**Product:** a hand-held wash brush whose bristles are turned by the water of a garden hose. It comes with its own hose connector.

**Who and why**
- Private owners who wash cars, windows and garden furniture, often far from a socket.
- Hand scrubbing is slow. Battery brushes are heavy and die when dropped in the bucket.

**Targets**
- 100,000 a year; factory cost under 8 US dollars.
- At most 430 mm long and 175 mm across the bristles; under 400 g dry.
- At least 45 mm between grip and washed surface, for gloved knuckles.
- Keeps turning with 10 N on the moving bristles at 2 bar.
- Uses at most 9 L/min at 4 bar.
- Moving bristles must not catch on trim or throw spray at the user; no metal may reach the paint.
- Owner can open the head without tools to rinse out grit.

**Loads**
- Hard push: 100 N on the head, or 30 N on one side of the moving brush. Stalling must do no harm.
- Pressurised joints hold 8 bar with a 100 N pull on the hose.

**Environment**
- Cold mains water at 2 to 4 bar, car shampoo, grit, sun.

**Must fit**
- Half-inch hose: 12.5 to 13 mm bore, up to 18 mm outside.
- The common garden click system, so owners can use their own connectors. Spigot: 24 mm long, 15.7 mm nose, 17 mm collar starting 11 mm from the shoulder, for a 16 mm bore.
- Our connector clicks on with under 40 N and releases with under 20 N, water off.

**Design reasoning**

**What two bar can turn**

The hardest line in the brief is 10 N on the moving bristles at 2 bar. With bristles at a mean radius of 37.5 mm and friction of 0.3, the brush needs 10 × 0.3 × 37.5 = 113 N mm.

The flow limit fixes what I have to spend. A 2.8 mm orifice has 6.16 mm² of area. With a discharge coefficient of 0.7 and 28.3 m/s at 4 bar, it passes 0.122 L/s, or 7.3 L/min. A 3.5 mm hole would pass 11.4 L/min, over the limit. A 2 mm hole halves the force and leaves almost no margin at low pressure. So 2.8 mm stays.

At 2 bar the jet pushes with about 0.086 kg/s × 19 m/s = 1.6 N. I aim it past the shaft at 44 mm, which gives 70 N mm. A turbine fixed straight to the brush would therefore stall, so I need gears. One 4:1 pair with a 17-tooth pinion of module 0.8 needs a 68-tooth wheel, 54 mm across, and puts the brush 34 mm off the turbine's axis. Two 2:1 pairs on equal 20.4 mm centres bring the output back to the same axis. The turbine runs free on the brush's shaft, and a double gear beside it links the two. Four times 70, less a sixth for losses, is about 230 N mm: twice what I need. Overload only stalls the turbine, so there is no clutch.

The turbine is a cup about 100 mm across with 24 blades outside and the gears inside. The cup's wall and ledge keep the jet off the gears. Ribs on the housing wall break the swirl, and the spent water leaves through the bristles.

**A fixed fence round a moving brush**

If the turning disc filled the whole width, its edge would catch trim and throw water outward. I keep the disc to 112 mm and put a fixed ring of 60 tufts round it, leaning out 10 degrees. Their tips stand 3 mm ahead of the disc's 75 tufts, so they meet the work first. Over the bristles the head is 158 mm.

The ring has four arms and a hub, which carries the shaft's front bush. The alternative is to hold the shaft only in the housing. With 0.25 mm of play in one 6.5 mm bush, the disc's rim could rock 0.25 / 6.5 × 56 = 2.2 mm each way, most of the 3 mm by which the fixed tufts lead. With a bush at each end, about 40 mm apart over their outer ends, play there and in the seats costs about 0.6 mm. Thrust play adds 0.2 mm, and I estimate 0.7 mm of bending under 30 N on one side, so the rim should stay clear of the arms, 2 mm behind it. The 0.5 mm left must also cover warp, which has still to be worked out.

The bushes are acetal. Stainless ball bearings would cost more and collect grit. Thrust runs from disc to shaft, collar, output gear, steel washer and rear bush, so the turbine keeps its end play while the user pushes.

The turbine and output gear are acetal. The double gear between them is glass-filled PBT, because unlike plastics run better together and PBT hardly swells in water, as nylon would. The shaft is 304 stainless, cold headed, with the output gear moulded on its knurl. The disc sits on a hexagon under an M3 screw, sunk 1.1 mm below the hub.

The ring goes on the housing by a four-lug bayonet with a 10 degree turn and detents. Screws would hold it better but need a tool.

**One joint for aim, water and twist**

Housing and handle are separate, since the pan draws from its mould along the shaft and the grip's waterway along the handle. An acetal nozzle goes in from inside the housing. Its oval flange and the handle's clamp the 3.5 mm wall between them, with two 3.5 × 19 tapping screws 39 mm apart. These fix the jet's aim and take the head's twist. At 8 bar the water pushes the joint apart with 0.8 × 460 mm² = 368 N. With 100 N of pull on the hose that makes 468 N, or 234 N a screw. The O-ring seals radially, squeezed 20%, so sealing doesn't depend on screw tension.

A push of 100 N spread round the ring acts 60 mm ahead of this joint: 6 N m. The screws lie 15 mm from the flange's edge, so it pulls each with about 6,000 / 15 / 2 = 200 N more. On the far edge alone, 127 mm ahead, the same push makes that about 420 N. The housing's neck splays into the pan so that this moment meets no sharp corner. I choose clear PC: polypropylene, with little more than half the stiffness, would sag far more.

The handle is glass-filled nylon, hollow, 189 mm long and 25 to 30 mm thick. Under the flutes its wall is about 1.9 mm, so 8 bar gives 0.8 × 10.1 / 1.9, or about 4 MPa. A solid grip with a small bore would waste mass and moulding time.

**The hose end**

The spigot is given. On it clicks a polypropylene body with two acetal pawls in cross slots. Steel balls are the usual alternative, but they press on points and are loose at assembly; each pawl bears along a broad edge. Water at 8 bar pushes with 0.8 × 199 = 159 N, and the hose adds 100 N, so each pawl holds 130 N. A land in the ABS sleeve keeps the pawls in. Drawing the sleeve back 4 mm frees them. The spring gives about 0.6 N/mm and is then pressed 17 mm, hence about 10 N.

For clicking on, the spigot drives the pawls back until they lift behind the land, so the user needn't touch the sleeve. A loose thrust ring carries the spring's force to pawls and sleeve. The hose goes over a barbed 13.2 mm stub, and a nut with an inner cone closes a toothed acetal collet on it.

**Making and assembling it**

At 100,000 a year, everything but the shaft, spring, tufts, screws, washers and O-rings is injection moulded. The ring needs four slides for its bayonet slots. The handle is moulded in split halves over a long core, and the sleeve in split halves over two cores. The threads of body and nut are shallow; the nut's strips off its core. Tufts are bought filament, stapled into holes at least 1.5 diameters deep.

The front bush is pressed into the ring, then ring and disc are tufted and trimmed. The rear bush and the double gear's post sleeve go into the housing, then nozzle, O-ring, handle, neck screws and the spigot's O-ring. Washer, shaft with its gear, double gear, turbine and second washer follow from the front. Then the ring turns on, and disc, washer and screw close the stack. The connector is built separately and plugged on for the water test.

**Check against the brief**

- Length 390 mm, width 158 mm, grip 53 mm above the surface with the bristles upright: met. But a hard push that flattens them, 37 mm long, takes far more than the 8 mm to spare: missed in that state. This stays open: the handle must sit higher, or the buyer must say whether the 45 mm counts under a hard push. Mass about 350 g: met.
- Turning at 2 bar: about 230 N mm against 113; flow 7.3 L/min at 4 bar. Both are calculated, to be tested.
- 100 N on the head: I estimate 13 MPa and 4.4 mm of sag when spread round the ring, but 41 MPa on the far edge alone. That is under PC's yield but not for every stroke. To be tested together with the neck screws, also after soaking in shampoo.
- 30 N on one side of the brush, and stalling: to be tested.
- 8 bar with 100 N of pull: to be tested. The handle's parting line crosses the spigot's O-ring groove, so step and flash there must stay under 0.05 mm. The nut's thread overlaps by only 0.5 mm; whether it can jump under the collet's wedging has to be worked out.
- Click-on: about 25 N estimated when slippery, but 40 to 70 N at a friction of 0.3. Missed in that state. Friction makes the difference, so the spigot's O-ring is bought with a bonded PTFE coating. Before release it also needs less squeeze, which the model doesn't have yet; how much less has to be worked out and tested dry, after many clicks and also in the 16 mm bore of owners' own connectors, as the coating wears and a looser ring may weep at low pressure. Release takes about 10 N against the spring, but the O-ring's drag as the connector comes off isn't in that: to be worked out with the new squeeze, and tested.
- Hose range, spray, catching on trim and sun: to be tested. The spigot has the given sizes: met. No metal on paint: met at the bristles, where the centre screw lies sunk; the neck screws' heads are bare, but face the hose 65 mm above the surface.
- Opening without tools: met, but disc, shaft, turbine and gears come out with the ring, and the double gear is then loose in the turbine's cup and must find its post again. The rear steel washer, rear bush and post sleeve are only slipped into place, so they can fall out too. All four need a keeper, which the model lacks so far.
- Cost: not costed, so the 8 dollars aren't shown; parts and assembly must be priced. Moulded bushes and gears, the overmoulded shaft and standard fixings serve it. The ring's 60 slanted holes have to be drilled, so the aim depends on a tufting machine that does this in seconds.
- The double gear's glass may wear the acetal teeth in gritty water: a life test must show it.

design.py (build123d, millimetres) builds the pieces and their assembly, and ends with product, the parts list, where each made piece names the folder of its shop programs. Its other words: bodies: what moves as one, the first standing still; joins: how the copies of a body hold; joints: a tree, each at 0 in the pose drawn; after: joints that move first; holds_by: the pair that keeps a setting, or hand, or load; flexible: thin and springy; stops: copies that meet at the end of a range; couples: gears, screws, belts and cables; followers: pushed along until they touch; springs: their two ends; order: each copy with the way it comes from, and how far; show: about six seconds of the product at work; stands: false if it is held, hung or bolted down; comes_out: pulls right out; bends: pressed aside as the other moves; yearly: how many are made in a year; spec: the ratings, loads, sizes and flows of such a product; turn: leaves its place by turning; lead: screwed in along its way; aside: pushed off its place meanwhile. Part 1 of 2:

FILE: design.py
"""Water-driven rotary wash brush: a jet spins a turbine, which turns the inner brush through 4:1 gears."""
from math import acos, cos, degrees, pi, radians, sin, tan

from build123d import *


DRAFT, FINE_DRAFT = 1, 0.5
PLAY, END_PLAY, SLIP, PRESS = 0.25, 0.2, 0.1, 0.08  # running fits, thrust faces, keyed seats, tight seats

# ---- Head: z runs along the shaft toward the bristles, from the housing's rim; the handle lies toward -x
WALL, PAN_R, PAN_DEPTH, PAN_CORNER, PAN_SLOPE, PAN_CROWN, CROWN_R = 2.5, 62, 34, 6, 10, 3, 26  # inside
FLANGE_R, FLANGE_T = 68.5, 3
RIBS, RIB_T, RIB_R, RIB_Z = 16, 1.2, 58, -6
SEAT_R, INLET_D, INLET_Z, NOSE_DEPTH, NOSE_SPLAY, NOSE_WALL = 60, 24.4, -21.5, 24, 17, 3.5
SOCKET_D, SOCKET_Z = 14, -31
POST_D, POST_FLAT, POST_FOOT_D, POST_CORE_D, POST_CORE_L = 6, 0.5, 9, 3, 11
JOURNAL_D, JOURNAL_FLANGE_D, JOURNAL_FLANGE_T = 8, 10, 1
BUSH_D, BUSH_L, BUSH_FLANGE_D, BUSH_FLANGE_T, BUSH_KEY_W, BUSH_KEY_H = 9, 5, 12, 1.5, 2, 1
THRUST_WASHER, SCREW_WASHER = (6.4, 12, 1.6), (3.2, 7, 0.5)  # ISO 7089: bore, outside, thickness

RING_R, RING_H, RING_HUB_D, SKIRT_H = 71, 10, 14, 6
BAYONETS, BAYONET_W, BAYONET_TURN, DETENT = 4, 8, 10, 0.4
ARMS, ARM_W, ARM_T, ARM_ANGLE, FLARE_X, FLARE_R = 4, 6, 3.5, -6, 38, 20
OUTER_TUFTS, OUTER_R, OUTER_LEAN, OUTER_TIP, OUTER_RIPPLE, OUTER_FULLNESS = 60, 66.5, 10, (12, 7.3), 0.03, 6
OUTER_D, OUTER_DEPTH, OUTER_FREE, DRILL_POINT = 4.5, 7, 37, 118

DISC_R, DISC_RIM_W, DISC_HUB_R, DISC_CAP_R = 56, 2, 17.5, 16
DISC_Z, DISC_T, DISC_CAP_H, DISC_BOSS_D, DISC_BOSS_Z = 11, 3, 6, 11, 5.8
DISC_RIM_Z, DISC_RIB_Z, DISC_RIB_T = 5.5, 6.5, 1.8
LOBES = 3
LOBE_EDGES = [(15, 51), (35, 15), (55, -8.5)], [(55, 66), (35, 87), (15, 146)]  # radius, angle
TUFT_ROWS = [(49.5, 3, 10, 7), (42, 12, 11.5, 6), (34.5, 23, 14, 5), (27, 37, 18, 4), (19.5, 56, 25, 3)]  # radius, first angle, step, count
INNER_TIP, INNER_RIPPLE, INNER_FULLNESS = (7.4, 8), 0.08, 2
INNER_D, INNER_DEPTH, INNER_FREE, TUFT_BOSS_D = 3, 5.5, 30, 5.6  # the tips stand 3 behind the outer ones
HUB_HOLES, HUB_HOLE_D, HUB_HOLE_R, HUB_HOLE_ANGLE = 6, 5, 11, 19
SCREW_D, SCREW_L, SCREW_HEAD = 3, 8, (5.6, 2.4)  # ISO 7045
SCREW_RECESS_D, SCREW_RECESS_H = 7.6, 4  # the head lies sunk, away from the paint

CUP_R, CUP_BACK_R, CUP_WALL, LEDGE_R = 36, 39, 1.6, 46.5
CUP_FRONT, CUP_BACK, SPOKE_T, TURBINE_HUB_D = -9, -28, 3, 11
BLADES, BLADE_L, BLADE_T, BLADE_H, BLADE_LEAN, BLADE_ANGLE = 24, 14.5, 1.4, 17, 35, 10
SPOKES, SPOKE_W, SPOKE_ANGLE, SPOKE_BLEND, KEEPER_R, KEEPER_W = 3, 3.5, 13, 4, 24, 1.2
KEEPER_H, KEEPER_GAP = 0.8, 0.6

MODULE, PINION, WHEEL, BACKLASH, PRESSURE_ANGLE = 0.8, 17, 34, 0.2, 20
ADDENDUM, DEDENDUM = 1.15, 1.4  # modules: long teeth stay in mesh through the bearings' play
PINION_W, WHEEL_W, WEB_T, GEAR_RIM_R, GEAR_HUB_D = 8, 6, 2.5, 10.5, 11
SHAFT_D, SHAFT_BACK, COLLAR_D, COLLAR_T, KNURL_D, KNURL_L = 6, -35.5, 9, 1.5, 6.4, 5
HEX_AF, TAP_DEPTH, TAP_DRILL, DRILL_DEPTH = 5, 8.5, 2.5, 11
CENTRES = MODULE * (PINION + WHEEL) / 2
SPOKE_Z = CUP_FRONT - SPOKE_T
MESH_Z = SPOKE_Z - PINION_W  # between the two stages
HUB_END = SPOKE_Z - KEEPER_H - KEEPER_GAP  # of the double gear
POST_END = HUB_END - 2 * END_PLAY
JOURNAL_Z = MESH_Z - PINION_W - END_PLAY
POST_Z = JOURNAL_Z - JOURNAL_FLANGE_T
COLLAR_Z = MESH_Z - END_PLAY - COLLAR_T
WASHER_Z = -BUSH_FLANGE_T - THRUST_WASHER[2]  # from a bush's seat
DISC_FACE = DISC_Z + DISC_T
DISC_TOP = DISC_FACE + DISC_CAP_H
SHAFT_FRONT = DISC_TOP - SCREW_RECESS_H
HEX_L = SHAFT_FRONT - DISC_BOSS_Z

# ---- Nozzle and handle: z runs toward the hose, y toward the bristles
OVAL, NOZZLE_FLANGE_T, HANDLE_FLANGE_T = (24.5, 15), 3.5, 4.5  # half axes of the flanges that clamp the housing between them
NECK_SCREW_X, NECK_SCREW_D, NECK_SCREW_L, NECK_SCREW_HEAD = 19.5, 3.5, 19, (6.6, 2.9)
NECK_HOLE_D, NECK_PILOT_D, NECK_BOSS_D, NECK_BOSS_L = 3.8, 2.7, 8, 10.5
NOZZLE_D, NOZZLE_L, NOZZLE_BORE = 24, 12.5, 17
DOME_R, DOME_WALL, JET_D, JET_ANGLE = 8, 2.5, 2.8, 47
GLAND_D, GLAND_Z, GLAND_W, NOZZLE_O_RING = 21, 7.5, 2.8, (20.5, 2)  # O-ring: bore, cord
HANDLE_ROWS = [(0, 30), (23, 29.5), (41, 28.5), (73, 26), (109, 27.5), (147, 25), (189, 25)]  # z, diameter
HANDLE_L = HANDLE_ROWS[-1][0]
FLUTE_FROM, FLUTE_TO, FLUTE_R, FLUTE_DEPTH, FLUTE_ANGLE = 41, 181, 3.5, 1, 22.5
SEAL_D, SEAL_LEAD, HANDLE_BORE = 24.2, 2.2, 21.4

# ---- Garden-hose click coupling, the usual sizes of the 1/2 inch system: z runs from the handle's shoulder
SPIGOT_L, SPIGOT_BORE, GUIDE_D, GUIDE_L, NECK_D = 24, 9, 19.6, 6, 13.6
LOCK_D, LOCK_Z, LOCK_L, TIP_D = 17, 11, 2, 15.7
TIP_GROOVE_D, TIP_GROOVE_Z, TIP_GROOVE_W, SPIGOT_O_RING = 12, 18, 3.2, (12, 2.5)
OVERTRAVEL = 1.7  # the spigot goes this much deeper, so that the pawls can drop in behind its collar
BODY_D, BODY_SEAL_D, BODY_FLOOR, SPRING_SEAT_D, SPRING_SEAT_Z = 24, 15.9, 26, 29, 28
BODY_NECK_D, BODY_FLANGE_D, BODY_FLANGE_Z, BODY_FLANGE_T = 27, 31, 36.5, 3.5
PITCH, THREAD_D, THREAD_ROOT_D, THREAD_CREST, THREAD_FLANK, THREAD_Z, THREAD_TURNS = 3, 27, 25.6, 1.1, 30, 41, 2
BODY_END, STUB_D, STUB_END, HOSE_ROOM_D = 48, 13.2, 58.5, 19.6  # for 1/2 inch hose
STUB_BARB, STUB_BARB_Z, STUB_TIP_D = 0.2, 54.5, 12.2
PAWLS, PAWL_L, PAWL_TIP_R, PAWL_TOP_R, PAWL_TOP_L, PAWL_LEAD = 2, 3.4, 7, 13, 1.5, 35
PAWL_LIFT, PAWL_RUN, CAM = 1.7, 5.6, 40  # outward; back along its window, further than the sleeve can follow; slope of the sleeve's cones
STOP_D, STOP_Z, STOP_L, BARB, BARB_L = 30.8, 2.5, 3, 0.45, 1.5
SLEEVE_D, SLEEVE_Z, SLEEVE_L = 34, 2.5, 30
SCALLOPS, SCALLOP_R, SCALLOP_DEPTH, SCALLOP_Z, SCALLOP_TURN = 6, 18, 1, 14.5, 16
LAND_D, LAND_Z, LAND_L, SLEEVE_BORE, THRUST_RING_T = 26.2, 9.3, 1.2, 29.5, 2
THRUST_RING_PLAY = 0.4  # on the body: more than both mouldings scatter
GATE_SINK, PAWL_GATE_R, PAWL_POCKET_D = 0.7, 10.3, 2.6  # gates lie deeper than their vestiges stand
WIRE, SPRING_D, SPRING_COILS, SPRING_FREE = 1.4, 28.4, 3, 28
NUT_D, NUT_Z, NUT_L, NUT_RIBS, NUT_RIB_H, NUT_BAND = 31, 42.5, 15, 40, 0.5, 1.5
NUT_CREST_D, NUT_TURNS, NUT_ROOM, NUT_CONE_D, NUT_CONE, NUT_MOUTH_D = 25.95, 2.5, 10.5, 23, 30, 18.8
COLLET_D, COLLET_TIP_D, COLLET_Z, COLLET_T, COLLET_BAND, FINGERS, SLIT_W = 22.5, 22.2, 36, 1.3, 2.5, 8, 1.4
TOOTH_D, TOOTH_L = 17.4, 1.5
LUG_W, LUG_H = 3, 1.2  # keeps the collet from twisting the hose
PAWL_Z = LOCK_Z - PAWL_L
LAND_END = LAND_Z + LAND_L
NUT_TRAVEL = NUT_Z - BODY_FLANGE_Z - BODY_FLANGE_T
SLEEVE_TRAVEL = BODY_FLANGE_Z - SLEEVE_Z - SLEEVE_L
STOP_END = STOP_Z + STOP_L
THRUST_RING_R = SLEEVE_BORE / 2 - PLAY
SPRING_Z = LOCK_Z + THRUST_RING_T
SPRING_L = SPRING_SEAT_Z - SPRING_Z
NUT_CONE_END = NUT_ROOM + (NUT_CONE_D - NUT_MOUTH_D) / 2 / tan(radians(NUT_CONE))
COLLET_TIP = NUT_Z + NUT_ROOM + (NUT_CONE_D - COLLET_TIP_D) / 2 / tan(radians(NUT_CONE))  # where it meets the nut's cone


def slope(angle):
    return tan(radians(angle))


def lean(length):
    """What the least draft takes off a radius over this length."""
    return length * slope(FINE_DRAFT)


def polar(radius, angle):
    return radius * cos(radians(angle)), radius * sin(radians(angle))


def turned(*profile):
    """The solid of revolution of (radius, z) corners."""
    with BuildPart() as body:
        with BuildSketch(Plane.XZ):
            Polygon(*profile, align=None)
        revolve(axis=Axis.Z)
    return body.part


def boss(d, foot, end, draft=FINE_DRAFT):
    """A round boss or core pin, d across at its foot, that narrows toward its end."""
    return turned((0, foot), (d / 2, foot), (d / 2 - abs(end - foot) * slope(draft), end), (0, end))


def gear(teeth):
    """Involute outline with a tooth on +x."""
    pitch_r = MODULE * teeth / 2
    base_r, root_r = pitch_r * cos(radians(PRESSURE_ANGLE)), pitch_r - DEDENDUM * MODULE
    involute = lambda r: tan(acos(base_r / r)) - acos(base_r / r)
    half = lambda r: degrees((pi * MODULE - BACKLASH) / 4 / pitch_r + involute(pitch_r) - involute(r))
    flank = [polar(r, half(r)) for r in (base_r, pitch_r, pitch_r + ADDENDUM * MODULE)]
    with BuildSketch() as tooth:
        with BuildLine():
            Polyline((root_r - MODULE, 0), polar(root_r - MODULE / 2, half(base_r) + 1), flank[0])
            ThreePointArc(*flank)
            Line(flank[-1], (flank[-1][0], 0))
            mirror(about=Plane.XZ)
        make_face()
    with BuildSketch() as outline:
        Circle(root_r)
        with PolarLocations(0, teeth):
            add(tooth.sketch)
    return outline.sketch


def arch(half, depth):
    """The lower half of an oval, with straight sides that open toward +y."""
    top = half + 2 * depth * slope(DRAFT)
    with BuildSketch() as outline:
        with BuildLine():
            EllipticalCenterArc((0, 0), half, depth, start_angle=180, arc_size=180)
            Polyline((half, 0), (top, 2 * depth), (-top, 2 * depth), (-half, 0))
        make_face()
    return outline.sketch


def bush_seat(play, depth):
    """A bush's outside, with the key that keeps it from turning."""
    with BuildPart() as seat:
        with BuildSketch():
            Circle((BUSH_D + play) / 2)
            Rectangle((BUSH_D + play) / 2 + BUSH_KEY_H, BUSH_KEY_W + 2 * play, align=(Align.MIN, Align.CENTER))
        extrude(amount=depth, taper=FINE_DRAFT)
    return seat.part


def post(play):
    """The double gear's post, with the flat that keeps its sleeve from turning."""
    with BuildPart() as stud:
        with BuildSketch(Plane.XY.offset(POST_Z)):
            Circle((POST_D + play) / 2)
            split(bisect_by=Plane.YZ.offset((POST_D + play) / 2 - POST_FLAT), keep=Keep.BOTTOM)
        extrude(amount=POST_END - POST_Z, taper=FINE_DRAFT)
    return stud.part


def pan(grow):
    """The room in the housing, grown by a wall's thickness."""
    corner = (PAN_R + grow - (PAN_DEPTH + grow) * slope(PAN_SLOPE), -PAN_DEPTH - grow)
    crown = (CROWN_R, corner[1] - PAN_CROWN)
    with BuildPart() as body:
        with BuildSketch(Plane.XZ) as section:
            with BuildLine():
                Polyline(crown, (0, crown[1]), (0, 0), (PAN_R + grow, 0), corner)
                TangentArc(crown, corner, tangent=(1, 0))
            make_face()
            fillet(section.vertices().sort_by_distance(corner)[0], PAN_CORNER + grow)
        revolve(axis=Axis.Z)
    return body.part


INLET = Plane((-SEAT_R, 0, INLET_Z), x_dir=(0, -1, 0), z_dir=(-1, 0, -slope(DRAFT))).location  # leans with the mould's draft
NECK_SCREWS = [Pos(side * NECK_SCREW_X, 0) for side in (1, -1)]
REAR_BUSH = Pos(0, 0, SOCKET_Z) * Rot(180, 0, 0)
OUTER_HOLES = [Rot(0, 0, 360 * k / OUTER_TUFTS) * Pos(OUTER_R, 0, RING_H) for k in range(OUTER_TUFTS)]
INNER_HOLES = [Rot(0, 0, first + step * k + 360 * lobe / LOBES) * Pos(r, 0) for lobe in range(LOBES) for r, first, step, count in TUFT_ROWS for k in range(count)]
SLANT = Rot(0, OUTER_LEAN, 0)
JET = Vector(sin(radians(JET_ANGLE)), 0, -cos(radians(JET_ANGLE)))


def nose(grow):
    """The room round the nozzle, grown by a wall's thickness. Its sides splay into the pan, and lead the handle's force there without a corner."""
    half, depth = OVAL[0] + PLAY + 0.7 * grow, OVAL[1] + PLAY + grow
    with BuildPart() as body:
        with BuildSketch(Plane(INLET).offset(grow)):
            add(arch(half, depth))
        with BuildSketch(Plane(INLET).offset(-NOSE_DEPTH)):
            add(arch(half + NOSE_SPLAY, depth - 0.3 * grow))
        loft()
    return body.part


def make_housing():
    roof = -PAN_DEPTH - PAN_CROWN
    with BuildPart() as room:  # its flat end seats the nozzle
        add(pan(0))
        split(bisect_by=Plane(INLET), keep=Keep.BOTTOM)
        add(nose(0))
    with BuildPart() as housing:
        add(nose(NOSE_WALL))
        fillet(housing.faces().sort_by(Axis.X)[0].edges(), WALL)
        split(bisect_by=Plane.XY, keep=Keep.BOTTOM)
        add(pan(WALL))
        add(boss(2 * FLANGE_R, 0, -FLANGE_T, DRAFT))
        add(room.part, mode=Mode.SUBTRACT)
        add(INLET * boss(INLET_D, -SLIP, 2 * NOSE_WALL, -DRAFT - FINE_DRAFT), mode=Mode.SUBTRACT)
        add([INLET * place * boss(NECK_HOLE_D, -SLIP, 2 * NOSE_WALL, -DRAFT - FINE_DRAFT) for place in NECK_SCREWS], mode=Mode.SUBTRACT)
        with PolarLocations(RING_R - PLAY, BAYONETS):  # lugs for the ring's bayonet
            Box(WALL + 1, BAYONET_W, FLANGE_T, align=(Align.MAX, Align.CENTER, Align.MAX))
        # Ribs that break the swirl
        with BuildPart(mode=Mode.PRIVATE) as rib:
            with BuildSketch(Plane.XY.offset(RIB_Z)), Locations((RIB_R, 0)):
                Rectangle(PAN_R - RIB_R, RIB_T, align=(Align.MIN, Align.CENTER))
            extrude(amount=-PAN_DEPTH - RIB_Z, taper=-FINE_DRAFT)
            add(pan(WALL / 2), mode=Mode.INTERSECT)
        add([Rot(0, 0, 180 + 360 * k / RIBS) * rib.part for k in range(2, RIBS - 1)])
        # Socket for the rear bush, and the double gear's post
        add(boss(SOCKET_D, roof - 1, SOCKET_Z, DRAFT))
        add(REAR_BUSH * bush_seat(SLIP, BUSH_L + 0.5), mode=Mode.SUBTRACT)
        with Locations((CENTRES, 0)):
            add(boss(POST_FOOT_D, roof - 1, POST_Z, DRAFT))
            add(post(0))
        with Locations((CENTRES - POST_FLAT / 2, 0)):
            add(boss(POST_CORE_D, POST_END, POST_END - POST_CORE_L), mode=Mode.SUBTRACT)
            add(boss(POST_CORE_D, roof - WALL, roof - WALL + POST_CORE_L), mode=Mode.SUBTRACT)
        fillet(housing.edges().filter_by_position(Axis.Z, roof - 0.01, roof + 0.01).filter_by(GeomType.CIRCLE).filter_by(lambda e: e.radius < SOCKET_D), 1)
    return housing.part


def bayonet_slot(reach=RING_R):
    """An L through the skirt. Its floor is a springy bar, whose bump clicks in behind the housing's lug."""
    half, floor, entry = (BAYONET_W + END_PLAY) / 2, -FLANGE_T - SLIP, FLANGE_R * radians(BAYONET_TURN)
    tip, bump = entry - half - PLAY, -FLANGE_T + DETENT
    with BuildPart() as slot:
        with BuildSketch(Plane.YZ.offset(PAN_R)):
            Polygon((-half, 0), (-half, floor), (half, floor), (half + 0.6, bump), (half + 1.2, bump), (tip, floor - 0.3), (tip, -SKIRT_H),
                    (entry + half + 1, -SKIRT_H), (entry + half + 1, 0), align=None)
        extrude(amount=reach - PAN_R, dir=(1, 0, 0))
    return slot.part


def outer_hole(drilled):
    """A tuft's hole: cored as wide as an upright pin can, then drilled out on the slant."""
    r, shift = OUTER_D / 2, OUTER_DEPTH * slope(OUTER_LEAN) / 2
    with BuildPart() as hole:
        if drilled:
            add(SLANT * turned((0, 1), (r, 1), (r, -OUTER_DEPTH), (0, -OUTER_DEPTH - r / slope(DRILL_POINT / 2))))
        else:
            with BuildSketch():
                Circle(r - SLIP)
            with BuildSketch(Plane((-shift, 0, SLIP - OUTER_DEPTH))):
                Circle(r - shift - 2 * SLIP)
            loft()
    return hole.part


def make_ring(drilled=True):
    seat = FLANGE_R + PLAY / 2
    with BuildSketch() as arm:
        with Locations((0, ARM_W / 2)):
            Rectangle(RING_R, ARM_W + FLARE_R + 3, align=(Align.MIN, Align.MAX))
        with Locations((0, -ARM_W / 2)):
            Rectangle(FLARE_X, 2 * FLARE_R, align=(Align.MIN, Align.MAX), mode=Mode.SUBTRACT)
        with Locations((FLARE_X, -ARM_W / 2 - FLARE_R)):
            Circle(FLARE_R, mode=Mode.SUBTRACT)
    with BuildPart() as ring:
        add(boss(2 * RING_R, 0, RING_H, DRAFT))
        add(boss(2 * PAN_R + 0.6, RING_H, ARM_T, DRAFT), mode=Mode.SUBTRACT)
        fillet(ring.edges().group_by(Axis.Z)[-1], 1.5)
        add(turned((seat, 0), (seat + 0.1, -SKIRT_H), (RING_R - 0.1, -SKIRT_H), (RING_R, 0)))  # the skirt round the housing's flange
        with PolarLocations(0, BAYONETS):
            add(bayonet_slot(), mode=Mode.SUBTRACT)
        with BuildSketch() as windows:
            Circle(PAN_R)
            with PolarLocations(0, ARMS, ARM_ANGLE):
                add(arm.sketch, mode=Mode.SUBTRACT)
            fillet(windows.vertices().filter_by(lambda v: Vector(v).length > PAN_R - 0.1), 1)
        extrude(amount=ARM_T, taper=-DRAFT, mode=Mode.SUBTRACT)
        add(boss(RING_HUB_D, 0, BUSH_L, DRAFT))
        add(bush_seat(-PRESS, BUSH_L), mode=Mode.SUBTRACT)
        with Locations(OUTER_HOLES):
            add(outer_hole(drilled), mode=Mode.SUBTRACT)
    return ring.part


def disc_rib(start, end, root):
    with BuildPart() as rib:
        with BuildSketch(Plane.XY.offset(root)):
            SlotCenterPoint((Vector(start) + Vector(end)) / 2, end, DISC_RIB_T)
        extrude(amount=DISC_RIB_Z - root, taper=FINE_DRAFT)
    return rib.part

def make_disc():
    leading, trailing = ([polar(*p) for p in edge] for edge in LOBE_EDGES)
    with BuildSketch() as lobe:
        with BuildLine():
            ThreePointArc(*leading)
            RadiusArc(leading[-1], trailing[0], -LOBE_EDGES[0][-1][0])
            ThreePointArc(*trailing)
            Line(trailing[-1], leading[0])
        make_face()
    with BuildPart() as disc:
        with BuildSketch(Plane.XY.offset(DISC_Z)):
            Circle(DISC_HUB_R)
            with PolarLocations(0, LOBES):
                add(lobe.sketch)
        extrude(amount=DISC_T)
        # The rim ties the lobes. It stands furthest back, and skids on the ring's arms under a hard push
        add(turned((DISC_R - DISC_RIM_W, DISC_FACE), (DISC_R, DISC_FACE), (DISC_R, DISC_Z), (DISC_R - 0.1, DISC_RIM_Z),
                   (DISC_R - DISC_RIM_W + 0.1, DISC_RIM_Z), (DISC_R - DISC_RIM_W, DISC_Z)))
        # Raised hub, hollow and ribbed behind
        add(boss(2 * DISC_CAP_R, DISC_FACE, DISC_TOP, DRAFT))
        fillet(disc.edges().sort_by(Axis.Z)[-1], 1)
        add(boss(2 * DISC_CAP_R, DISC_Z, DISC_RIB_Z, DRAFT))
        add(boss(2 * (DISC_CAP_R - DISC_RIM_W), DISC_RIB_Z, DISC_TOP - WALL, DRAFT), mode=Mode.SUBTRACT)
        add(boss(DISC_BOSS_D, DISC_TOP - WALL, DISC_BOSS_Z))
        with PolarLocations(0, HUB_HOLES, HUB_HOLE_ANGLE + 180 / HUB_HOLES):
            add(disc_rib((0, 0), (DISC_CAP_R - DISC_RIM_W, 0), DISC_TOP - WALL))
        # Three ribs behind each lobe run through its tuft bosses, from rim to hub
        for share in (0, 0.5, 1):
            chain = [(r, first + step * round(share * (count - 1))) for r, first, step, count in TUFT_ROWS]
            points = [polar(*p) for p in [(DISC_R - DISC_RIM_W, chain[0][1]), *chain, (DISC_CAP_R - 1, chain[-1][1])]]
            with PolarLocations(0, LOBES):
                add([disc_rib(a, b, DISC_Z) for a, b in zip(points, points[1:])])
        with Locations(INNER_HOLES):
            add(boss(TUFT_BOSS_D, DISC_Z, DISC_RIB_Z, DRAFT))
            add(boss(INNER_D, DISC_FACE, DISC_FACE - INNER_DEPTH), mode=Mode.SUBTRACT)
        with BuildSketch(Plane.XY.offset(SHAFT_FRONT)):
            RegularPolygon((HEX_AF - PRESS) / 2, 6, major_radius=False)
        extrude(amount=-HEX_L, mode=Mode.SUBTRACT)
        add(boss(SCREW_RECESS_D, DISC_TOP, SHAFT_FRONT), mode=Mode.SUBTRACT)
        with Locations((0, 0, DISC_TOP)), PolarLocations(HUB_HOLE_R, HUB_HOLES, HUB_HOLE_ANGLE):
            Hole(HUB_HOLE_D / 2)
    return disc.part


def make_tuft(d, depth, free, tip, ripple, fullness, slant=0):
    """A straight bundle of filaments that fans out from its hole until it meets its neighbours; trimmed level with the work."""
    rays = [polar(1, 15 * k) for k in range(24)]
    reach = [(0.5 - ripple * (k % 2)) / (abs(x) ** fullness + abs(y) ** fullness) ** (1 / fullness) for k, (x, y) in enumerate(rays)]
    mouth = d / 2 * slope(slant)
    with BuildPart() as tuft:
        with BuildSketch(Plane.XY.offset(mouth)):
            RegularPolygon(d / 2, len(rays))
        with BuildSketch(Pos(0, 0, free / cos(radians(slant))) * Rot(0, -slant, 0)):
            Polygon(*[(x * r * tip[0], y * r * tip[1]) for (x, y), r in zip(rays, reach)], align=None)
        loft(ruled=True)
        add(boss(d + PRESS, mouth, -depth, 0 if slant else FINE_DRAFT))
    return tuft.part


def make_turbine():
    with BuildPart() as turbine:
        with BuildSketch(Plane.XY.offset(CUP_BACK)):
            with PolarLocations(CUP_R + 1, BLADES, BLADE_ANGLE):
                Rectangle(BLADE_L, BLADE_T, rotation=-BLADE_LEAN, align=(Align.MIN, Align.CENTER))
        extrude(amount=BLADE_H, taper=FINE_DRAFT)
        add(turned((0, CUP_FRONT), (CUP_R + CUP_WALL, CUP_FRONT), (CUP_BACK_R + CUP_WALL, CUP_BACK + CUP_WALL),
                   (LEDGE_R, CUP_BACK + CUP_WALL), (LEDGE_R, CUP_BACK), (0, CUP_BACK)))
        add(turned((0, SPOKE_Z), (CUP_R + 0.4, SPOKE_Z), (CUP_BACK_R, CUP_BACK), (0, CUP_BACK)), mode=Mode.SUBTRACT)
        with BuildSketch(Plane.XY.offset(SPOKE_Z)) as windows:
            Circle(CUP_R)
            with PolarLocations(0, SPOKES, SPOKE_ANGLE):
                Rectangle(LEDGE_R, SPOKE_W, align=(Align.MIN, Align.CENTER), mode=Mode.SUBTRACT)
            fillet(windows.vertices().filter_by(lambda v: Vector(v).length > KEEPER_R), SPOKE_BLEND)
            Circle(MODULE * (PINION / 2 + 1.5), mode=Mode.SUBTRACT)
        extrude(amount=SPOKE_T, mode=Mode.SUBTRACT)
        with BuildSketch(Plane.XY.offset(CUP_FRONT)):  # this ring keeps the double gear on its post, clear of the spokes
            Circle(KEEPER_R + KEEPER_W / 2)
            Circle(KEEPER_R - KEEPER_W / 2, mode=Mode.SUBTRACT)
        extrude(amount=-SPOKE_T - KEEPER_H)
        with BuildSketch(Plane.XY.offset(SPOKE_Z)):
            add(gear(PINION))
        extrude(amount=-PINION_W)
        add(boss(TURBINE_HUB_D, CUP_FRONT, WASHER_Z - END_PLAY, DRAFT))
        Hole((SHAFT_D + END_PLAY) / 2)
    return turbine.part


def gear_core(floor, mouth):
    """The ring that is cored out of a wheel, between hub and rim."""
    with BuildPart() as core:
        add(turned((GEAR_HUB_D / 2, mouth), (GEAR_RIM_R, mouth), (GEAR_RIM_R - 0.2, floor), (GEAR_HUB_D / 2 + 0.2, floor)))
        fillet(core.edges().filter_by_position(Axis.Z, floor - 0.01, floor + 0.01), 1)
    return core.part


def make_double_gear():
    with BuildPart() as double_gear:
        with BuildSketch(Plane.XY.offset(MESH_Z)):
            add(gear(WHEEL), rotation=180 / WHEEL)
        extrude(amount=WHEEL_W)
        add(gear_core(MESH_Z + WEB_T, MESH_Z + WHEEL_W), mode=Mode.SUBTRACT)
        add(boss(GEAR_HUB_D, MESH_Z + WHEEL_W, HUB_END, DRAFT))
        with BuildSketch(Plane.XY.offset(MESH_Z)):
            add(gear(PINION))
        extrude(amount=-PINION_W)
        add(boss(JOURNAL_D + PLAY, JOURNAL_Z, SPOKE_Z), mode=Mode.SUBTRACT)
    return double_gear.part


def make_output_gear():  # moulded over the shaft's knurl
    with BuildPart() as output_gear:
        with BuildSketch(Plane.XY.offset(COLLAR_Z)):
            add(gear(WHEEL))
        extrude(amount=-WHEEL_W)
        add(gear_core(COLLAR_Z - WEB_T, COLLAR_Z - WHEEL_W), mode=Mode.SUBTRACT)
        add(turned(*shaft_profile()), mode=Mode.SUBTRACT)
    return output_gear.part


def shaft_profile():
    r, knurl_end = SHAFT_D / 2, COLLAR_Z - KNURL_L
    return [(0, SHAFT_BACK), (r - 0.4, SHAFT_BACK), (r, SHAFT_BACK + 0.4), (r, knurl_end - 0.6), (KNURL_D / 2, knurl_end), (KNURL_D / 2, COLLAR_Z),
            (COLLAR_D / 2, COLLAR_Z), (COLLAR_D / 2, COLLAR_Z + COLLAR_T), (r, COLLAR_Z + COLLAR_T), (r, SHAFT_FRONT), (0, SHAFT_FRONT)]


def make_shaft():
    thread_end, drill_end = SHAFT_FRONT - TAP_DEPTH, SHAFT_FRONT - DRILL_DEPTH
    with BuildPart() as shaft:
        add(turned(*shaft_profile()))
        with BuildSketch(Plane.XY.offset(SHAFT_FRONT)):
            Circle(SHAFT_D)
            RegularPolygon(HEX_AF / 2, 6, major_radius=False, mode=Mode.SUBTRACT)
        extrude(amount=-HEX_L, mode=Mode.SUBTRACT)
        add(turned((0, SHAFT_FRONT), (SCREW_D / 2, SHAFT_FRONT), (SCREW_D / 2, thread_end), (TAP_DRILL / 2, thread_end),
                   (TAP_DRILL / 2, drill_end), (0, drill_end - TAP_DRILL / 2 / slope(59))), mode=Mode.SUBTRACT)
    return shaft.part


def make_bush():  # its flange is shut in between its seat and a hub
    with BuildPart() as bush:
        add(bush_seat(0, BUSH_L))
        add(boss(BUSH_FLANGE_D, 0, -BUSH_FLANGE_T, DRAFT))
        Hole((SHAFT_D + PLAY) / 2)
    return bush.part


def make_post_sleeve():  # the double gear's bearing, whose flange lies under that gear
    with BuildPart() as post_sleeve:
        add(boss(JOURNAL_FLANGE_D, JOURNAL_Z, POST_Z, DRAFT))
        add(boss(JOURNAL_D, JOURNAL_Z, POST_END))
        add(post(SLIP), mode=Mode.SUBTRACT)
    return post_sleeve.part


def make_nozzle(drilled=True):
    with BuildPart() as nozzle:
        Sphere(DOME_R, arc_size2=0, align=None)
        with BuildSketch():
            Ellipse(*OVAL)
        with BuildSketch(Plane.XY.offset(-NOZZLE_FLANGE_T)):
            Ellipse(*(half - 2 * lean(NOZZLE_FLANGE_T) for half in OVAL))
        loft()
        # The tail, with a step for the O-ring
        add(turned((0, 0), (NOZZLE_D / 2, 0), (NOZZLE_D / 2 - lean(GLAND_Z), GLAND_Z), (GLAND_D / 2, GLAND_Z),
                   (GLAND_D / 2 - lean(NOZZLE_L - GLAND_Z), NOZZLE_L - 1), (GLAND_D / 2 - 0.5, NOZZLE_L), (0, NOZZLE_L)))
        add(boss(NOZZLE_BORE, NOZZLE_L, 0), mode=Mode.SUBTRACT)
        Sphere(DOME_R - DOME_WALL, mode=Mode.SUBTRACT)
        with Locations(NECK_SCREWS):
            add(boss(NECK_BOSS_D, 0, -NECK_BOSS_L, DRAFT))
            add(boss(NECK_PILOT_D, 0, -NECK_BOSS_L, -FINE_DRAFT), mode=Mode.SUBTRACT)
        if drilled:
            with BuildSketch(Plane((0, 0, 0), z_dir=JET)):
                Circle(JET_D / 2)
            extrude(amount=DOME_R, mode=Mode.SUBTRACT)
    return nozzle.part


def handle_bore():
    """The waterway as it is cored, from the O-ring's lead-in to the spigot's waist."""
    end, step = HANDLE_L + GUIDE_L, GLAND_Z + GLAND_W - NOSE_WALL
    return [(SEAL_D / 2 + SEAL_LEAD * slope(20), 0), (SEAL_D / 2, SEAL_LEAD), (SEAL_D / 2 - lean(step - SEAL_LEAD), step),
            (HANDLE_BORE / 2, step), (HANDLE_BORE / 2 - lean(HANDLE_L - 4 - step), HANDLE_L - 4),
            (NECK_D / 2 - 0.3, HANDLE_L - 1), (NECK_D / 2 - 0.5, end - 3), (SPIGOT_BORE / 2 - lean(SPIGOT_L - GUIDE_L), end - 1)]


def handle_flange():  # screwed to the head
    with BuildPart() as flange:
        with BuildSketch():
            Ellipse(*OVAL)
            with Locations(NECK_SCREWS):
                Circle(NECK_HOLE_D / 2, mode=Mode.SUBTRACT)
        extrude(amount=HANDLE_FLANGE_T)
        for side in (1, -1):  # draft for the mould's halves
            split(bisect_by=Plane((0, 0, HANDLE_FLANGE_T), z_dir=(0, side * slope(FINE_DRAFT), 1)), keep=Keep.BOTTOM)
    return flange.part


def make_handle():
    outline = [(d / 2, z) for z, d in HANDLE_ROWS]
    flank, groove_end = LOCK_Z - (LOCK_D - TIP_D) / 2, TIP_GROOVE_Z + TIP_GROOVE_W
    with BuildPart() as handle:
        with BuildSketch(Plane.XZ) as section:
            with BuildLine():
                grip = Spline(*outline, tangents=[(0, 1), (0, 1)])
                Polyline(outline[-1], (0, HANDLE_L), (0, 0), outline[0])
            make_face()
            fillet(section.vertices().sort_by_distance(outline[-1])[0], 1)
        revolve(axis=Axis.Z)
        # Two flutes on each side follow the swell of the grip
        ends = [z / HANDLE_L for z in (FLUTE_FROM, FLUTE_TO)]
        path = (Plane.XZ * Pos(FLUTE_R - FLUTE_DEPTH, 0) * grip).edge().trim(*ends)
        with BuildPart(mode=Mode.PRIVATE) as flute:
            with BuildSketch(Plane(path @ 0, x_dir=(path % 0).cross(Vector(0, -1, 0)), z_dir=path % 0)):
                Circle(FLUTE_R)
            sweep(path=path)
            with Locations(path @ 0, path @ 1):
                Sphere(FLUTE_R + 0.05)
        add([Rot(0, 0, side + way * FLUTE_ANGLE) * flute.part for side in (90, 270) for way in (1, -1)], mode=Mode.SUBTRACT)
        add(handle_flange())
        with Locations((0, 0, HANDLE_L)):  # the standard click spigot
            add(turned((0, 0), (GUIDE_D / 2, 0), (GUIDE_D / 2, GUIDE_L - 0.5), (GUIDE_D / 2 - 0.5, GUIDE_L), (NECK_D / 2, GUIDE_L), (NECK_D / 2, flank),
                       (TIP_D / 2, flank), (LOCK_D / 2, LOCK_Z), (LOCK_D / 2, LOCK_Z + LOCK_L), (TIP_D / 2, LOCK_Z + LOCK_L + 1),
                       (TIP_D / 2, TIP_GROOVE_Z), (TIP_GROOVE_D / 2, TIP_GROOVE_Z), (TIP_GROOVE_D / 2, groove_end), (TIP_D / 2, groove_end),
                       (TIP_D / 2, SPIGOT_L - 1), (TIP_D / 2 - 1, SPIGOT_L), (0, SPIGOT_L)))
        add(turned((0, 0), *handle_bore(), (SPIGOT_BORE / 2, HANDLE_L + SPIGOT_L), (0, HANDLE_L + SPIGOT_L)), mode=Mode.SUBTRACT)
    return handle.part


def socket():
    """The room that takes the standard click spigot."""
    guide_r, lock_r = GUIDE_D / 2 + PLAY, LOCK_D / 2 + PLAY
    guide_end, lock_end = GUIDE_L + OVERTRAVEL + PLAY, LOCK_Z + PAWL_RUN  # the O-ring is squeezed only behind the windows
    return turned((0, OVERTRAVEL), (guide_r + 0.1, OVERTRAVEL), (guide_r, guide_end), (lock_r + 0.2, guide_end), (lock_r, lock_end),
                  (BODY_SEAL_D / 2 + lean(BODY_FLOOR - lock_end), lock_end + 1.4), (BODY_SEAL_D / 2, BODY_FLOOR), (0, BODY_FLOOR))


def window():
    """A slot across the body, long enough for its pawl to run back; the pawl's ends lie on its floor."""
    with BuildPart() as slot:
        with BuildSketch(Plane.YZ.offset(PAWL_TIP_R - SLIP)), Locations((0, PAWL_Z - SLIP)):
            Rectangle(BODY_D, SLIP + PAWL_L + PAWL_RUN, align=(Align.CENTER, Align.MIN))
        extrude(amount=BODY_D / 2, taper=-FINE_DRAFT)
    return slot.part


def ridge(root_d, crest_d, start, turns):
    """A coarse right-hand thread, which crosses +x at z = start."""
    root = root_d / 2 + (root_d - crest_d) / 8  # sunk into its wall
    half = THREAD_CREST / 2 + abs(crest_d / 2 - root) * slope(THREAD_FLANK)
    with BuildPart() as thread:
        with BuildLine():
            helix = Helix(PITCH, PITCH * turns, root, (0, 0, start))
        with BuildSketch(Plane.XZ), Locations((0, start)):
            Polygon((root, -half), (crest_d / 2, -THREAD_CREST / 2), (crest_d / 2 - THREAD_CREST * slope(DRAFT), THREAD_CREST / 2), (root, half), align=None)
        sweep(path=helix, is_frenet=True)
    return thread.part


def collet_lug(play):
    """Stands on the collet's step, under the middle of a finger."""
    with BuildPart() as lug:
        with Locations(Rot(0, 0, 180 / FINGERS) * Pos(HOSE_ROOM_D / 2 - 4 * play, 0, COLLET_Z)):
            Box(COLLET_T + 0.4 + 4 * play, LUG_W + play, LUG_H + play, align=(Align.MIN, Align.CENTER, Align.MIN))
    return lug.part


def make_body():
    r, flange_end, floor_end = BODY_D / 2, BODY_FLANGE_Z + BODY_FLANGE_T, BODY_FLOOR + WALL
    with BuildPart() as body:
        add(turned((0, OVERTRAVEL), (r - 0.5, OVERTRAVEL), (r, OVERTRAVEL + 0.5), (r, SPRING_SEAT_Z),
                   (SPRING_SEAT_D / 2, SPRING_SEAT_Z + 0.1), (SPRING_SEAT_D / 2, SPRING_SEAT_Z + 2), (BODY_NECK_D / 2, SPRING_SEAT_Z + 3),
                   (BODY_NECK_D / 2, BODY_FLANGE_Z), (BODY_FLANGE_D / 2, BODY_FLANGE_Z + 0.1), (BODY_FLANGE_D / 2, flange_end - 0.2),
                   (THREAD_ROOT_D / 2, flange_end - 0.1), (THREAD_ROOT_D / 2, BODY_END), (0, BODY_END)))
        fillet(body.edges().filter_by(GeomType.CIRCLE).group_by(SortBy.RADIUS)[-1], 0.8)
        add(ridge(THREAD_ROOT_D, THREAD_D, THREAD_Z, THREAD_TURNS))
        with BuildSketch(Plane.XY.offset(STOP_END + END_PLAY)):  # groove for the stop ring's barb
            Circle(BODY_D)
            Circle(r - BARB - 0.05, mode=Mode.SUBTRACT)
        extrude(amount=-BARB_L - END_PLAY - 0.05, mode=Mode.SUBTRACT)
        # Room for the hose and the collet, round the barbed stub
        add(boss(HOSE_ROOM_D, COLLET_Z, floor_end, DRAFT), mode=Mode.SUBTRACT)
        add(boss(COLLET_D + END_PLAY, COLLET_Z, BODY_END, -DRAFT), mode=Mode.SUBTRACT)
        add(collet_lug(0))
        add(turned((0, floor_end), (STUB_D / 2 + lean(STUB_BARB_Z - floor_end), floor_end), (STUB_D / 2, STUB_BARB_Z),
                   (STUB_D / 2 + STUB_BARB, STUB_BARB_Z + STUB_BARB), (STUB_D / 2 + STUB_BARB, STUB_BARB_Z + 1), (STUB_TIP_D / 2, STUB_END), (0, STUB_END)))
        add(boss(SPIGOT_BORE + 2 * lean(STUB_END - BODY_FLOOR), BODY_FLOOR, STUB_END), mode=Mode.SUBTRACT)
        add(socket(), mode=Mode.SUBTRACT)
        with PolarLocations(0, PAWLS):
            add(window(), mode=Mode.SUBTRACT)
    return body.part


def make_pawl():
    """A segment of a ring. The spigot's nose pushes it back from under the sleeve's land, and its lead-in lifts it over the collar."""
    top = LOCK_Z - PAWL_TOP_L
    point = (NECK_D / 2, LOCK_Z - (LOCK_D - NECK_D) / 2)  # where the lead-in meets the catch, which lies on the collar's flank
    with BuildPart() as pawl:
        add(turned(point, (point[0] + (point[1] - PAWL_Z) * slope(PAWL_LEAD), PAWL_Z), (PAWL_TOP_R - (top - PAWL_Z) * slope(CAM), PAWL_Z),
                   (PAWL_TOP_R, top), (PAWL_TOP_R, LOCK_Z), (LOCK_D / 2, LOCK_Z)))
        split(bisect_by=Plane.YZ.offset(PAWL_TIP_R))
        with Locations((PAWL_GATE_R, 0)):  # pocket for the gate
            add(boss(PAWL_POCKET_D, LOCK_Z, LOCK_Z - GATE_SINK, 10 * DRAFT), mode=Mode.SUBTRACT)
    return pawl.part


def make_thrust_ring():  # passes the spring's force to the pawls and to the sleeve's rear cone
    bore, r = (BODY_D + THRUST_RING_PLAY) / 2, THRUST_RING_R
    face_r = LAND_D / 2 + (LOCK_Z - LAND_END) * slope(CAM)
    with BuildPart() as thrust_ring:
        add(turned((bore, LOCK_Z), (face_r, LOCK_Z), (r, LOCK_Z + (r - face_r) / slope(CAM)), (r, SPRING_Z), (bore, SPRING_Z)))
        split(bisect_by=Plane.YZ.offset(r - GATE_SINK), keep=Keep.BOTTOM)  # flat for the gate
    return thrust_ring.part

def make_sleeve():
    """Its land locks the pawls. They can lift behind it, to click on, and ahead of it, when it is drawn back."""
    end, stop_r, r = SLEEVE_Z + SLEEVE_L, STOP_D / 2 + PLAY, SLEEVE_BORE / 2
    cone = (r - LAND_D / 2) / slope(CAM)
    with BuildPart() as sleeve:
        add(boss(SLEEVE_D, SLEEVE_Z, end, 0))
        fillet(sleeve.edges().filter_by(GeomType.CIRCLE), 0.8)
        add(turned((0, SLEEVE_Z), (stop_r + 0.05, SLEEVE_Z), (stop_r, STOP_END), (r + 0.05, STOP_END), (r, LAND_Z - cone),
                   (LAND_D / 2, LAND_Z), (LAND_D / 2, LAND_END), (r, LAND_END + cone), (r + 0.2, end), (0, end)), mode=Mode.SUBTRACT)
        with Locations((0, 0, SCALLOP_Z)), PolarLocations(SLEEVE_D / 2 - SCALLOP_DEPTH + SCALLOP_R, SCALLOPS):
            Cylinder(SCALLOP_R, SLEEVE_D / 2, rotation=(90, 0, 0), mode=Mode.SUBTRACT)
    return sleeve.part


def make_stop_ring():  # snaps on the body's mouth and keeps the sleeve on
    r, catch = BODY_D / 2, STOP_END - BARB_L
    with BuildPart() as stop_ring:
        add(boss(STOP_D, STOP_END, STOP_Z, DRAFT))
        fillet(stop_ring.edges().sort_by(Axis.Z)[0], 1)
        add(turned((0, STOP_Z), (r + 0.1, STOP_Z), (r + 0.05, catch), (r - BARB, catch), (r - BARB, catch + 0.7), (r - 0.1, STOP_END), (0, STOP_END)), mode=Mode.SUBTRACT)
    return stop_ring.part


def make_spring():
    with BuildPart() as spring:
        add(boss(SPRING_D, 0, SPRING_L, 0))
        Hole(SPRING_D / 2 - WIRE)
    return spring.part


def collet_bore():
    """The room in the collet, up to the square faces of its teeth."""
    return boss(COLLET_D - 2 * COLLET_T, COLLET_Z, COLLET_TIP)


def make_collet():  # the nut's cone closes its fingers on the hose
    with BuildPart() as collet:
        add(turned((0, COLLET_Z), (COLLET_D / 2, COLLET_Z), (COLLET_TIP_D / 2, COLLET_TIP), (COLLET_TIP_D / 2 - TOOTH_L * slope(NUT_CONE), COLLET_TIP + TOOTH_L),
                   (HOSE_ROOM_D / 2, COLLET_TIP + TOOTH_L), (TOOTH_D / 2, COLLET_TIP + 0.3), (TOOTH_D / 2, COLLET_TIP), (0, COLLET_TIP)))
        add([collet_bore(), collet_lug(PLAY)], mode=Mode.SUBTRACT)
        with BuildSketch(Plane.XY.offset(COLLET_Z + COLLET_BAND)):
            with PolarLocations(COLLET_D / 2, FINGERS):
                Rectangle(4 * COLLET_T, SLIT_W)
        extrude(amount=STUB_END - COLLET_Z, taper=-FINE_DRAFT, mode=Mode.SUBTRACT)
    return collet.part


def make_nut():
    r, bore_r = NUT_D / 2 - NUT_RIB_H, (THREAD_D + END_PLAY) / 2
    with BuildPart() as nut:
        add(boss(2 * r, 0, NUT_L))
        fillet(nut.edges().sort_by(Axis.Z)[-1], 1.2)
        add(boss(NUT_D, 0, NUT_BAND, DRAFT))
        with PolarLocations(r - 0.3, NUT_RIBS):
            add(turned((0, NUT_BAND), (NUT_RIB_H + 0.25, NUT_BAND), (NUT_RIB_H + 0.1, NUT_L - 2), (0, NUT_L - 1.2)))
        add(turned((0, 0), (bore_r + 0.07, 0), (bore_r - 0.08, NUT_ROOM), (NUT_CONE_D / 2, NUT_ROOM), (NUT_MOUTH_D / 2, NUT_CONE_END),
                   (NUT_MOUTH_D / 2 + 0.3, NUT_L), (0, NUT_L)), mode=Mode.SUBTRACT)
        # The thread is shallow enough to strip off its core, like a bottle cap's
        add(Rot(0, 0, 360 * (NUT_Z + 1 - THREAD_Z - PITCH / 2) / PITCH) * ridge(2 * bore_r, NUT_CREST_D, 1, NUT_TURNS))
    return nut.part


def make_screw(d, length, head, point=0):
    with BuildPart() as screw:
        add(boss(head[0], 0, head[1], 0))
        fillet(screw.edges().sort_by(Axis.Z)[-1], head[1] / 2)
        add(boss(d, 0, point - length, 0))
        if point:
            add(boss(d, point - length, -length, 26.5))
        with Locations((0, 0, head[1])), PolarLocations(0, 2, angular_range=180):
            Box(d, 0.7, 3, mode=Mode.SUBTRACT)
    return screw.part


def make_washer(bore, outside, thickness):
    with BuildPart() as washer:
        add(boss(outside, 0, thickness, 0))
        Hole(bore / 2)
    return washer.part


def make_o_ring(bore, cord):
    with BuildPart() as o_ring:
        Torus((bore + cord) / 2, cord / 2)
    return o_ring.part


BRUSH_R = OUTER_R + OUTER_FREE * slope(OUTER_LEAN) + OUTER_TIP[0] / 2
HEAD = Pos(0, 0, BRUSH_R) * Rot(90, 0, 0)
NOZZLE = HEAD * INLET
HANDLE = NOZZLE * Pos(0, 0, NOSE_WALL)
COUPLING = HANDLE * Pos(0, 0, HANDLE_L)
PAWL_PLACES = [COUPLING * Rot(0, 0, 360 * k / PAWLS) for k in range(PAWLS)]

if __name__ == "__main__":
    bush, pawl, thrust_washer = make_bush(), make_pawl(), make_washer(*THRUST_WASHER)
    neck_screw = make_screw(NECK_SCREW_D, NECK_SCREW_L, NECK_SCREW_HEAD, point=0.8 * NECK_SCREW_D)
    outer_tuft = make_tuft(OUTER_D, OUTER_DEPTH, OUTER_FREE, OUTER_TIP, OUTER_RIPPLE, OUTER_FULLNESS, OUTER_LEAN)
    inner_tuft = make_tuft(INNER_D, INNER_DEPTH, INNER_FREE, INNER_TIP, INNER_RIPPLE, INNER_FULLNESS)
    assembly = Compound(children=[
        HEAD * make_housing(),  # Housing-1
        HEAD * REAR_BUSH * bush,  # Bush-1
        HEAD * bush,  # Bush-2
        *[HEAD * seat * Pos(0, 0, WASHER_Z) * thrust_washer for seat in (REAR_BUSH, Pos())],  # Thrust washer
        HEAD * make_ring(),  # Bristle ring-1
        *[HEAD * hole * SLANT * outer_tuft for hole in OUTER_HOLES],  # Outer tuft
        HEAD * make_turbine(),  # Turbine-1
        HEAD * Pos(CENTRES, 0) * make_post_sleeve(),  # Post sleeve-1
        HEAD * Pos(CENTRES, 0) * make_double_gear(),  # Double gear-1
        HEAD * make_output_gear(),  # Output gear-1
        HEAD * make_shaft(),  # Shaft-1
        HEAD * make_disc(),  # Brush disc-1
        *[HEAD * hole * Pos(0, 0, DISC_FACE) * inner_tuft for hole in INNER_HOLES],  # Inner tuft
        HEAD * Pos(0, 0, SHAFT_FRONT) * make_washer(*SCREW_WASHER),  # Screw washer-1
        HEAD * Pos(0, 0, SHAFT_FRONT + SCREW_WASHER[2]) * make_screw(SCREW_D, SCREW_L, SCREW_HEAD),  # Centre screw-1
        NOZZLE * make_nozzle(),  # Nozzle-1
        NOZZLE * Pos(0, 0, GLAND_Z + GLAND_W / 2) * make_o_ring(*NOZZLE_O_RING),  # Nozzle O-ring-1
        HANDLE * make_handle(),  # Handle-1
        *[HANDLE * place * Pos(0, 0, HANDLE_FLANGE_T) * neck_screw for place in NECK_SCREWS],  # Neck screw
        COUPLING * Pos(0, 0, TIP_GROOVE_Z + TIP_GROOVE_W / 2) * make_o_ring(*SPIGOT_O_RING),  # Spigot O-ring-1
        COUPLING * make_body(),  # Connector body-1
        *[place * pawl for place in PAWL_PLACES],  # Pawl
        COUPLING * make_thrust_ring(),  # Thrust ring-1
        COUPLING * Pos(0, 0, SPRING_Z) * make_spring(),  # Sleeve spring-1
        COUPLING * Rot(0, 0, 90 - SCALLOP_TURN) * make_sleeve(),  # Sleeve-1
        COUPLING * make_stop_ring(),  # Stop ring-1
        COUPLING * make_collet(),  # Collet-1
        COUPLING * Pos(0, 0, NUT_Z) * make_nut(),  # Hose nut-1
    ])


def at(frame, x=0, y=0, z=0):
    return list((frame * Pos(x, y, z)).position)


def way(frame, x=0, y=0, z=0):
    return list((frame * Pos(x, y, z)).position - frame.position)


def put(copies, side, travel):
    return {"put": copies, "from": side, "travel": travel}


FRONT, BACK, HOSEWARD, HEADWARD = way(HEAD, z=1), way(HEAD, z=-1), way(NOZZLE, z=1), way(NOZZLE, z=-1)
outer_tufts = [f"Outer tuft-{k + 1}" for k in range(OUTER_TUFTS)]
inner_tufts = [f"Inner tuft-{k + 1}" for k in range(len(INNER_HOLES))]
pawls = {f"pawl {k + 1}": (f"Pawl-{k + 1}", place) for k, place in enumerate(PAWL_PLACES)}
BLACK, WHITE = "#17161a plastic", "#f2f0ec plastic"
STAINLESS = {"material": "stainless steel 304", "finish": "stainless steel"}

product = {
    "name": "Water-driven rotary wash brush",
    "yearly": 100000,
    "pieces": {
        "Housing": {"folder": "housing", "material": "PC", "finish": "clear"},
        "Bristle ring": {"folder": "ring", "material": "PP", "finish": BLACK},
        "Brush disc": {"folder": "disc", "material": "PP", "finish": BLACK},
        "Turbine": {"folder": "turbine", "material": "acetal (POM)", "finish": "#e06a0c plastic"},
        "Double gear": {"folder": "double_gear", "material": "PBT-GF30", "finish": WHITE},
        "Output gear": {"folder": "output_gear", "material": "acetal (POM)", "finish": WHITE},
        "Shaft": {"folder": "shaft", **STAINLESS,
                  "threads": [{"male": False, "d": SCREW_D, "pitch": 0.5, "from": [0, 0, SHAFT_FRONT], "to": [0, 0, SHAFT_FRONT - TAP_DEPTH]}]},
        "Bush": {"folder": "bush", "material": "acetal (POM)", "finish": WHITE},
        "Post sleeve": {"folder": "post_sleeve", "material": "acetal (POM)", "finish": WHITE},
        "Nozzle": {"folder": "nozzle", "material": "acetal (POM)", "finish": WHITE},
        "Handle": {"folder": "handle", "material": "PA6-GF30", "finish": "#242226 plastic"},
        "Connector body": {"folder": "body", "material": "PP", "finish": BLACK},
        "Pawl": {"folder": "pawl", "material": "acetal (POM)", "finish": WHITE},
        "Thrust ring": {"folder": "thrust_ring", "material": "PP", "finish": BLACK},
        "Sleeve": {"folder": "sleeve", "material": "ABS", "finish": "#f2b705 plastic"},
        "Stop ring": {"folder": "stop_ring", "material": "PP", "finish": BLACK},
        "Sleeve spring": {"folder": "spring", "material": "stainless spring steel 301", "finish": "stainless steel"},
        "Collet": {"folder": "collet", "material": "acetal (POM)", "finish": BLACK, "flexible": True},
        "Hose nut": {"folder": "nut", "material": "PP", "finish": BLACK},
        "Outer tuft": {"bought": f"PP brush filament 0.2 mm, tuft of {OUTER_D} mm with stainless staple", "material": "PP", "finish": "#f1edf4 plastic", "grams": 0.4},
        "Inner tuft": {"bought": f"PP brush filament 0.2 mm, tuft of {INNER_D} mm with stainless staple", "material": "PP", "finish": "#f8f6fa plastic", "grams": 0.2},
        "Centre screw": {"bought": f"ISO7045 M{SCREW_D}x{SCREW_L}", **STAINLESS},  # bought with a nylon locking patch on its thread
        "Screw washer": {"bought": f"ISO7089 M{SCREW_D}", **STAINLESS},
        "Thrust washer": {"bought": f"ISO7089 M{SHAFT_D}", **STAINLESS},
        "Neck screw": {"bought": f"TAPPING {NECK_SCREW_D}x{NECK_SCREW_L}", **STAINLESS},
        "Nozzle O-ring": {"bought": "ORING {}x{}".format(*NOZZLE_O_RING), "material": "rubber NBR"},
        "Spigot O-ring": {"bought": "ORING {}x{}".format(*SPIGOT_O_RING), "material": "rubber NBR"},  # bought with a bonded PTFE coating
    },
    "bodies": {
        "frame": ["Housing-1"],
        "turbine": ["Turbine-1"],
        "double gear": ["Double gear-1"],
        "brush": ["Shaft-1", "Output gear-1", "Brush disc-1", "Screw washer-1", "Centre screw-1", *inner_tufts],
        "connector": ["Connector body-1", "Stop ring-1", "Collet-1"],
        "sleeve": ["Sleeve-1"],
        "thrust ring": ["Thrust ring-1", "Sleeve spring-1"],
        "nut": ["Hose nut-1"],
        **{name: [copy] for name, (copy, _) in pawls.items()},
    },
    "joins": [
        ["Output gear-1", "Shaft-1", "overmould"],
        ["Brush disc-1", "Shaft-1", "press"], ["Bush-2", "Bristle ring-1", "press"],
        ["Bristle ring-1", "Housing-1", "snap"],  # the bayonet's detents
        ["Stop ring-1", "Connector body-1", "snap"],
        *[[tuft, "Bristle ring-1", "press"] for tuft in outer_tufts],  # each is held by a staple that cuts into the hole's wall
        *[[tuft, "Brush disc-1", "press"] for tuft in inner_tufts],  # stapled likewise
    ],
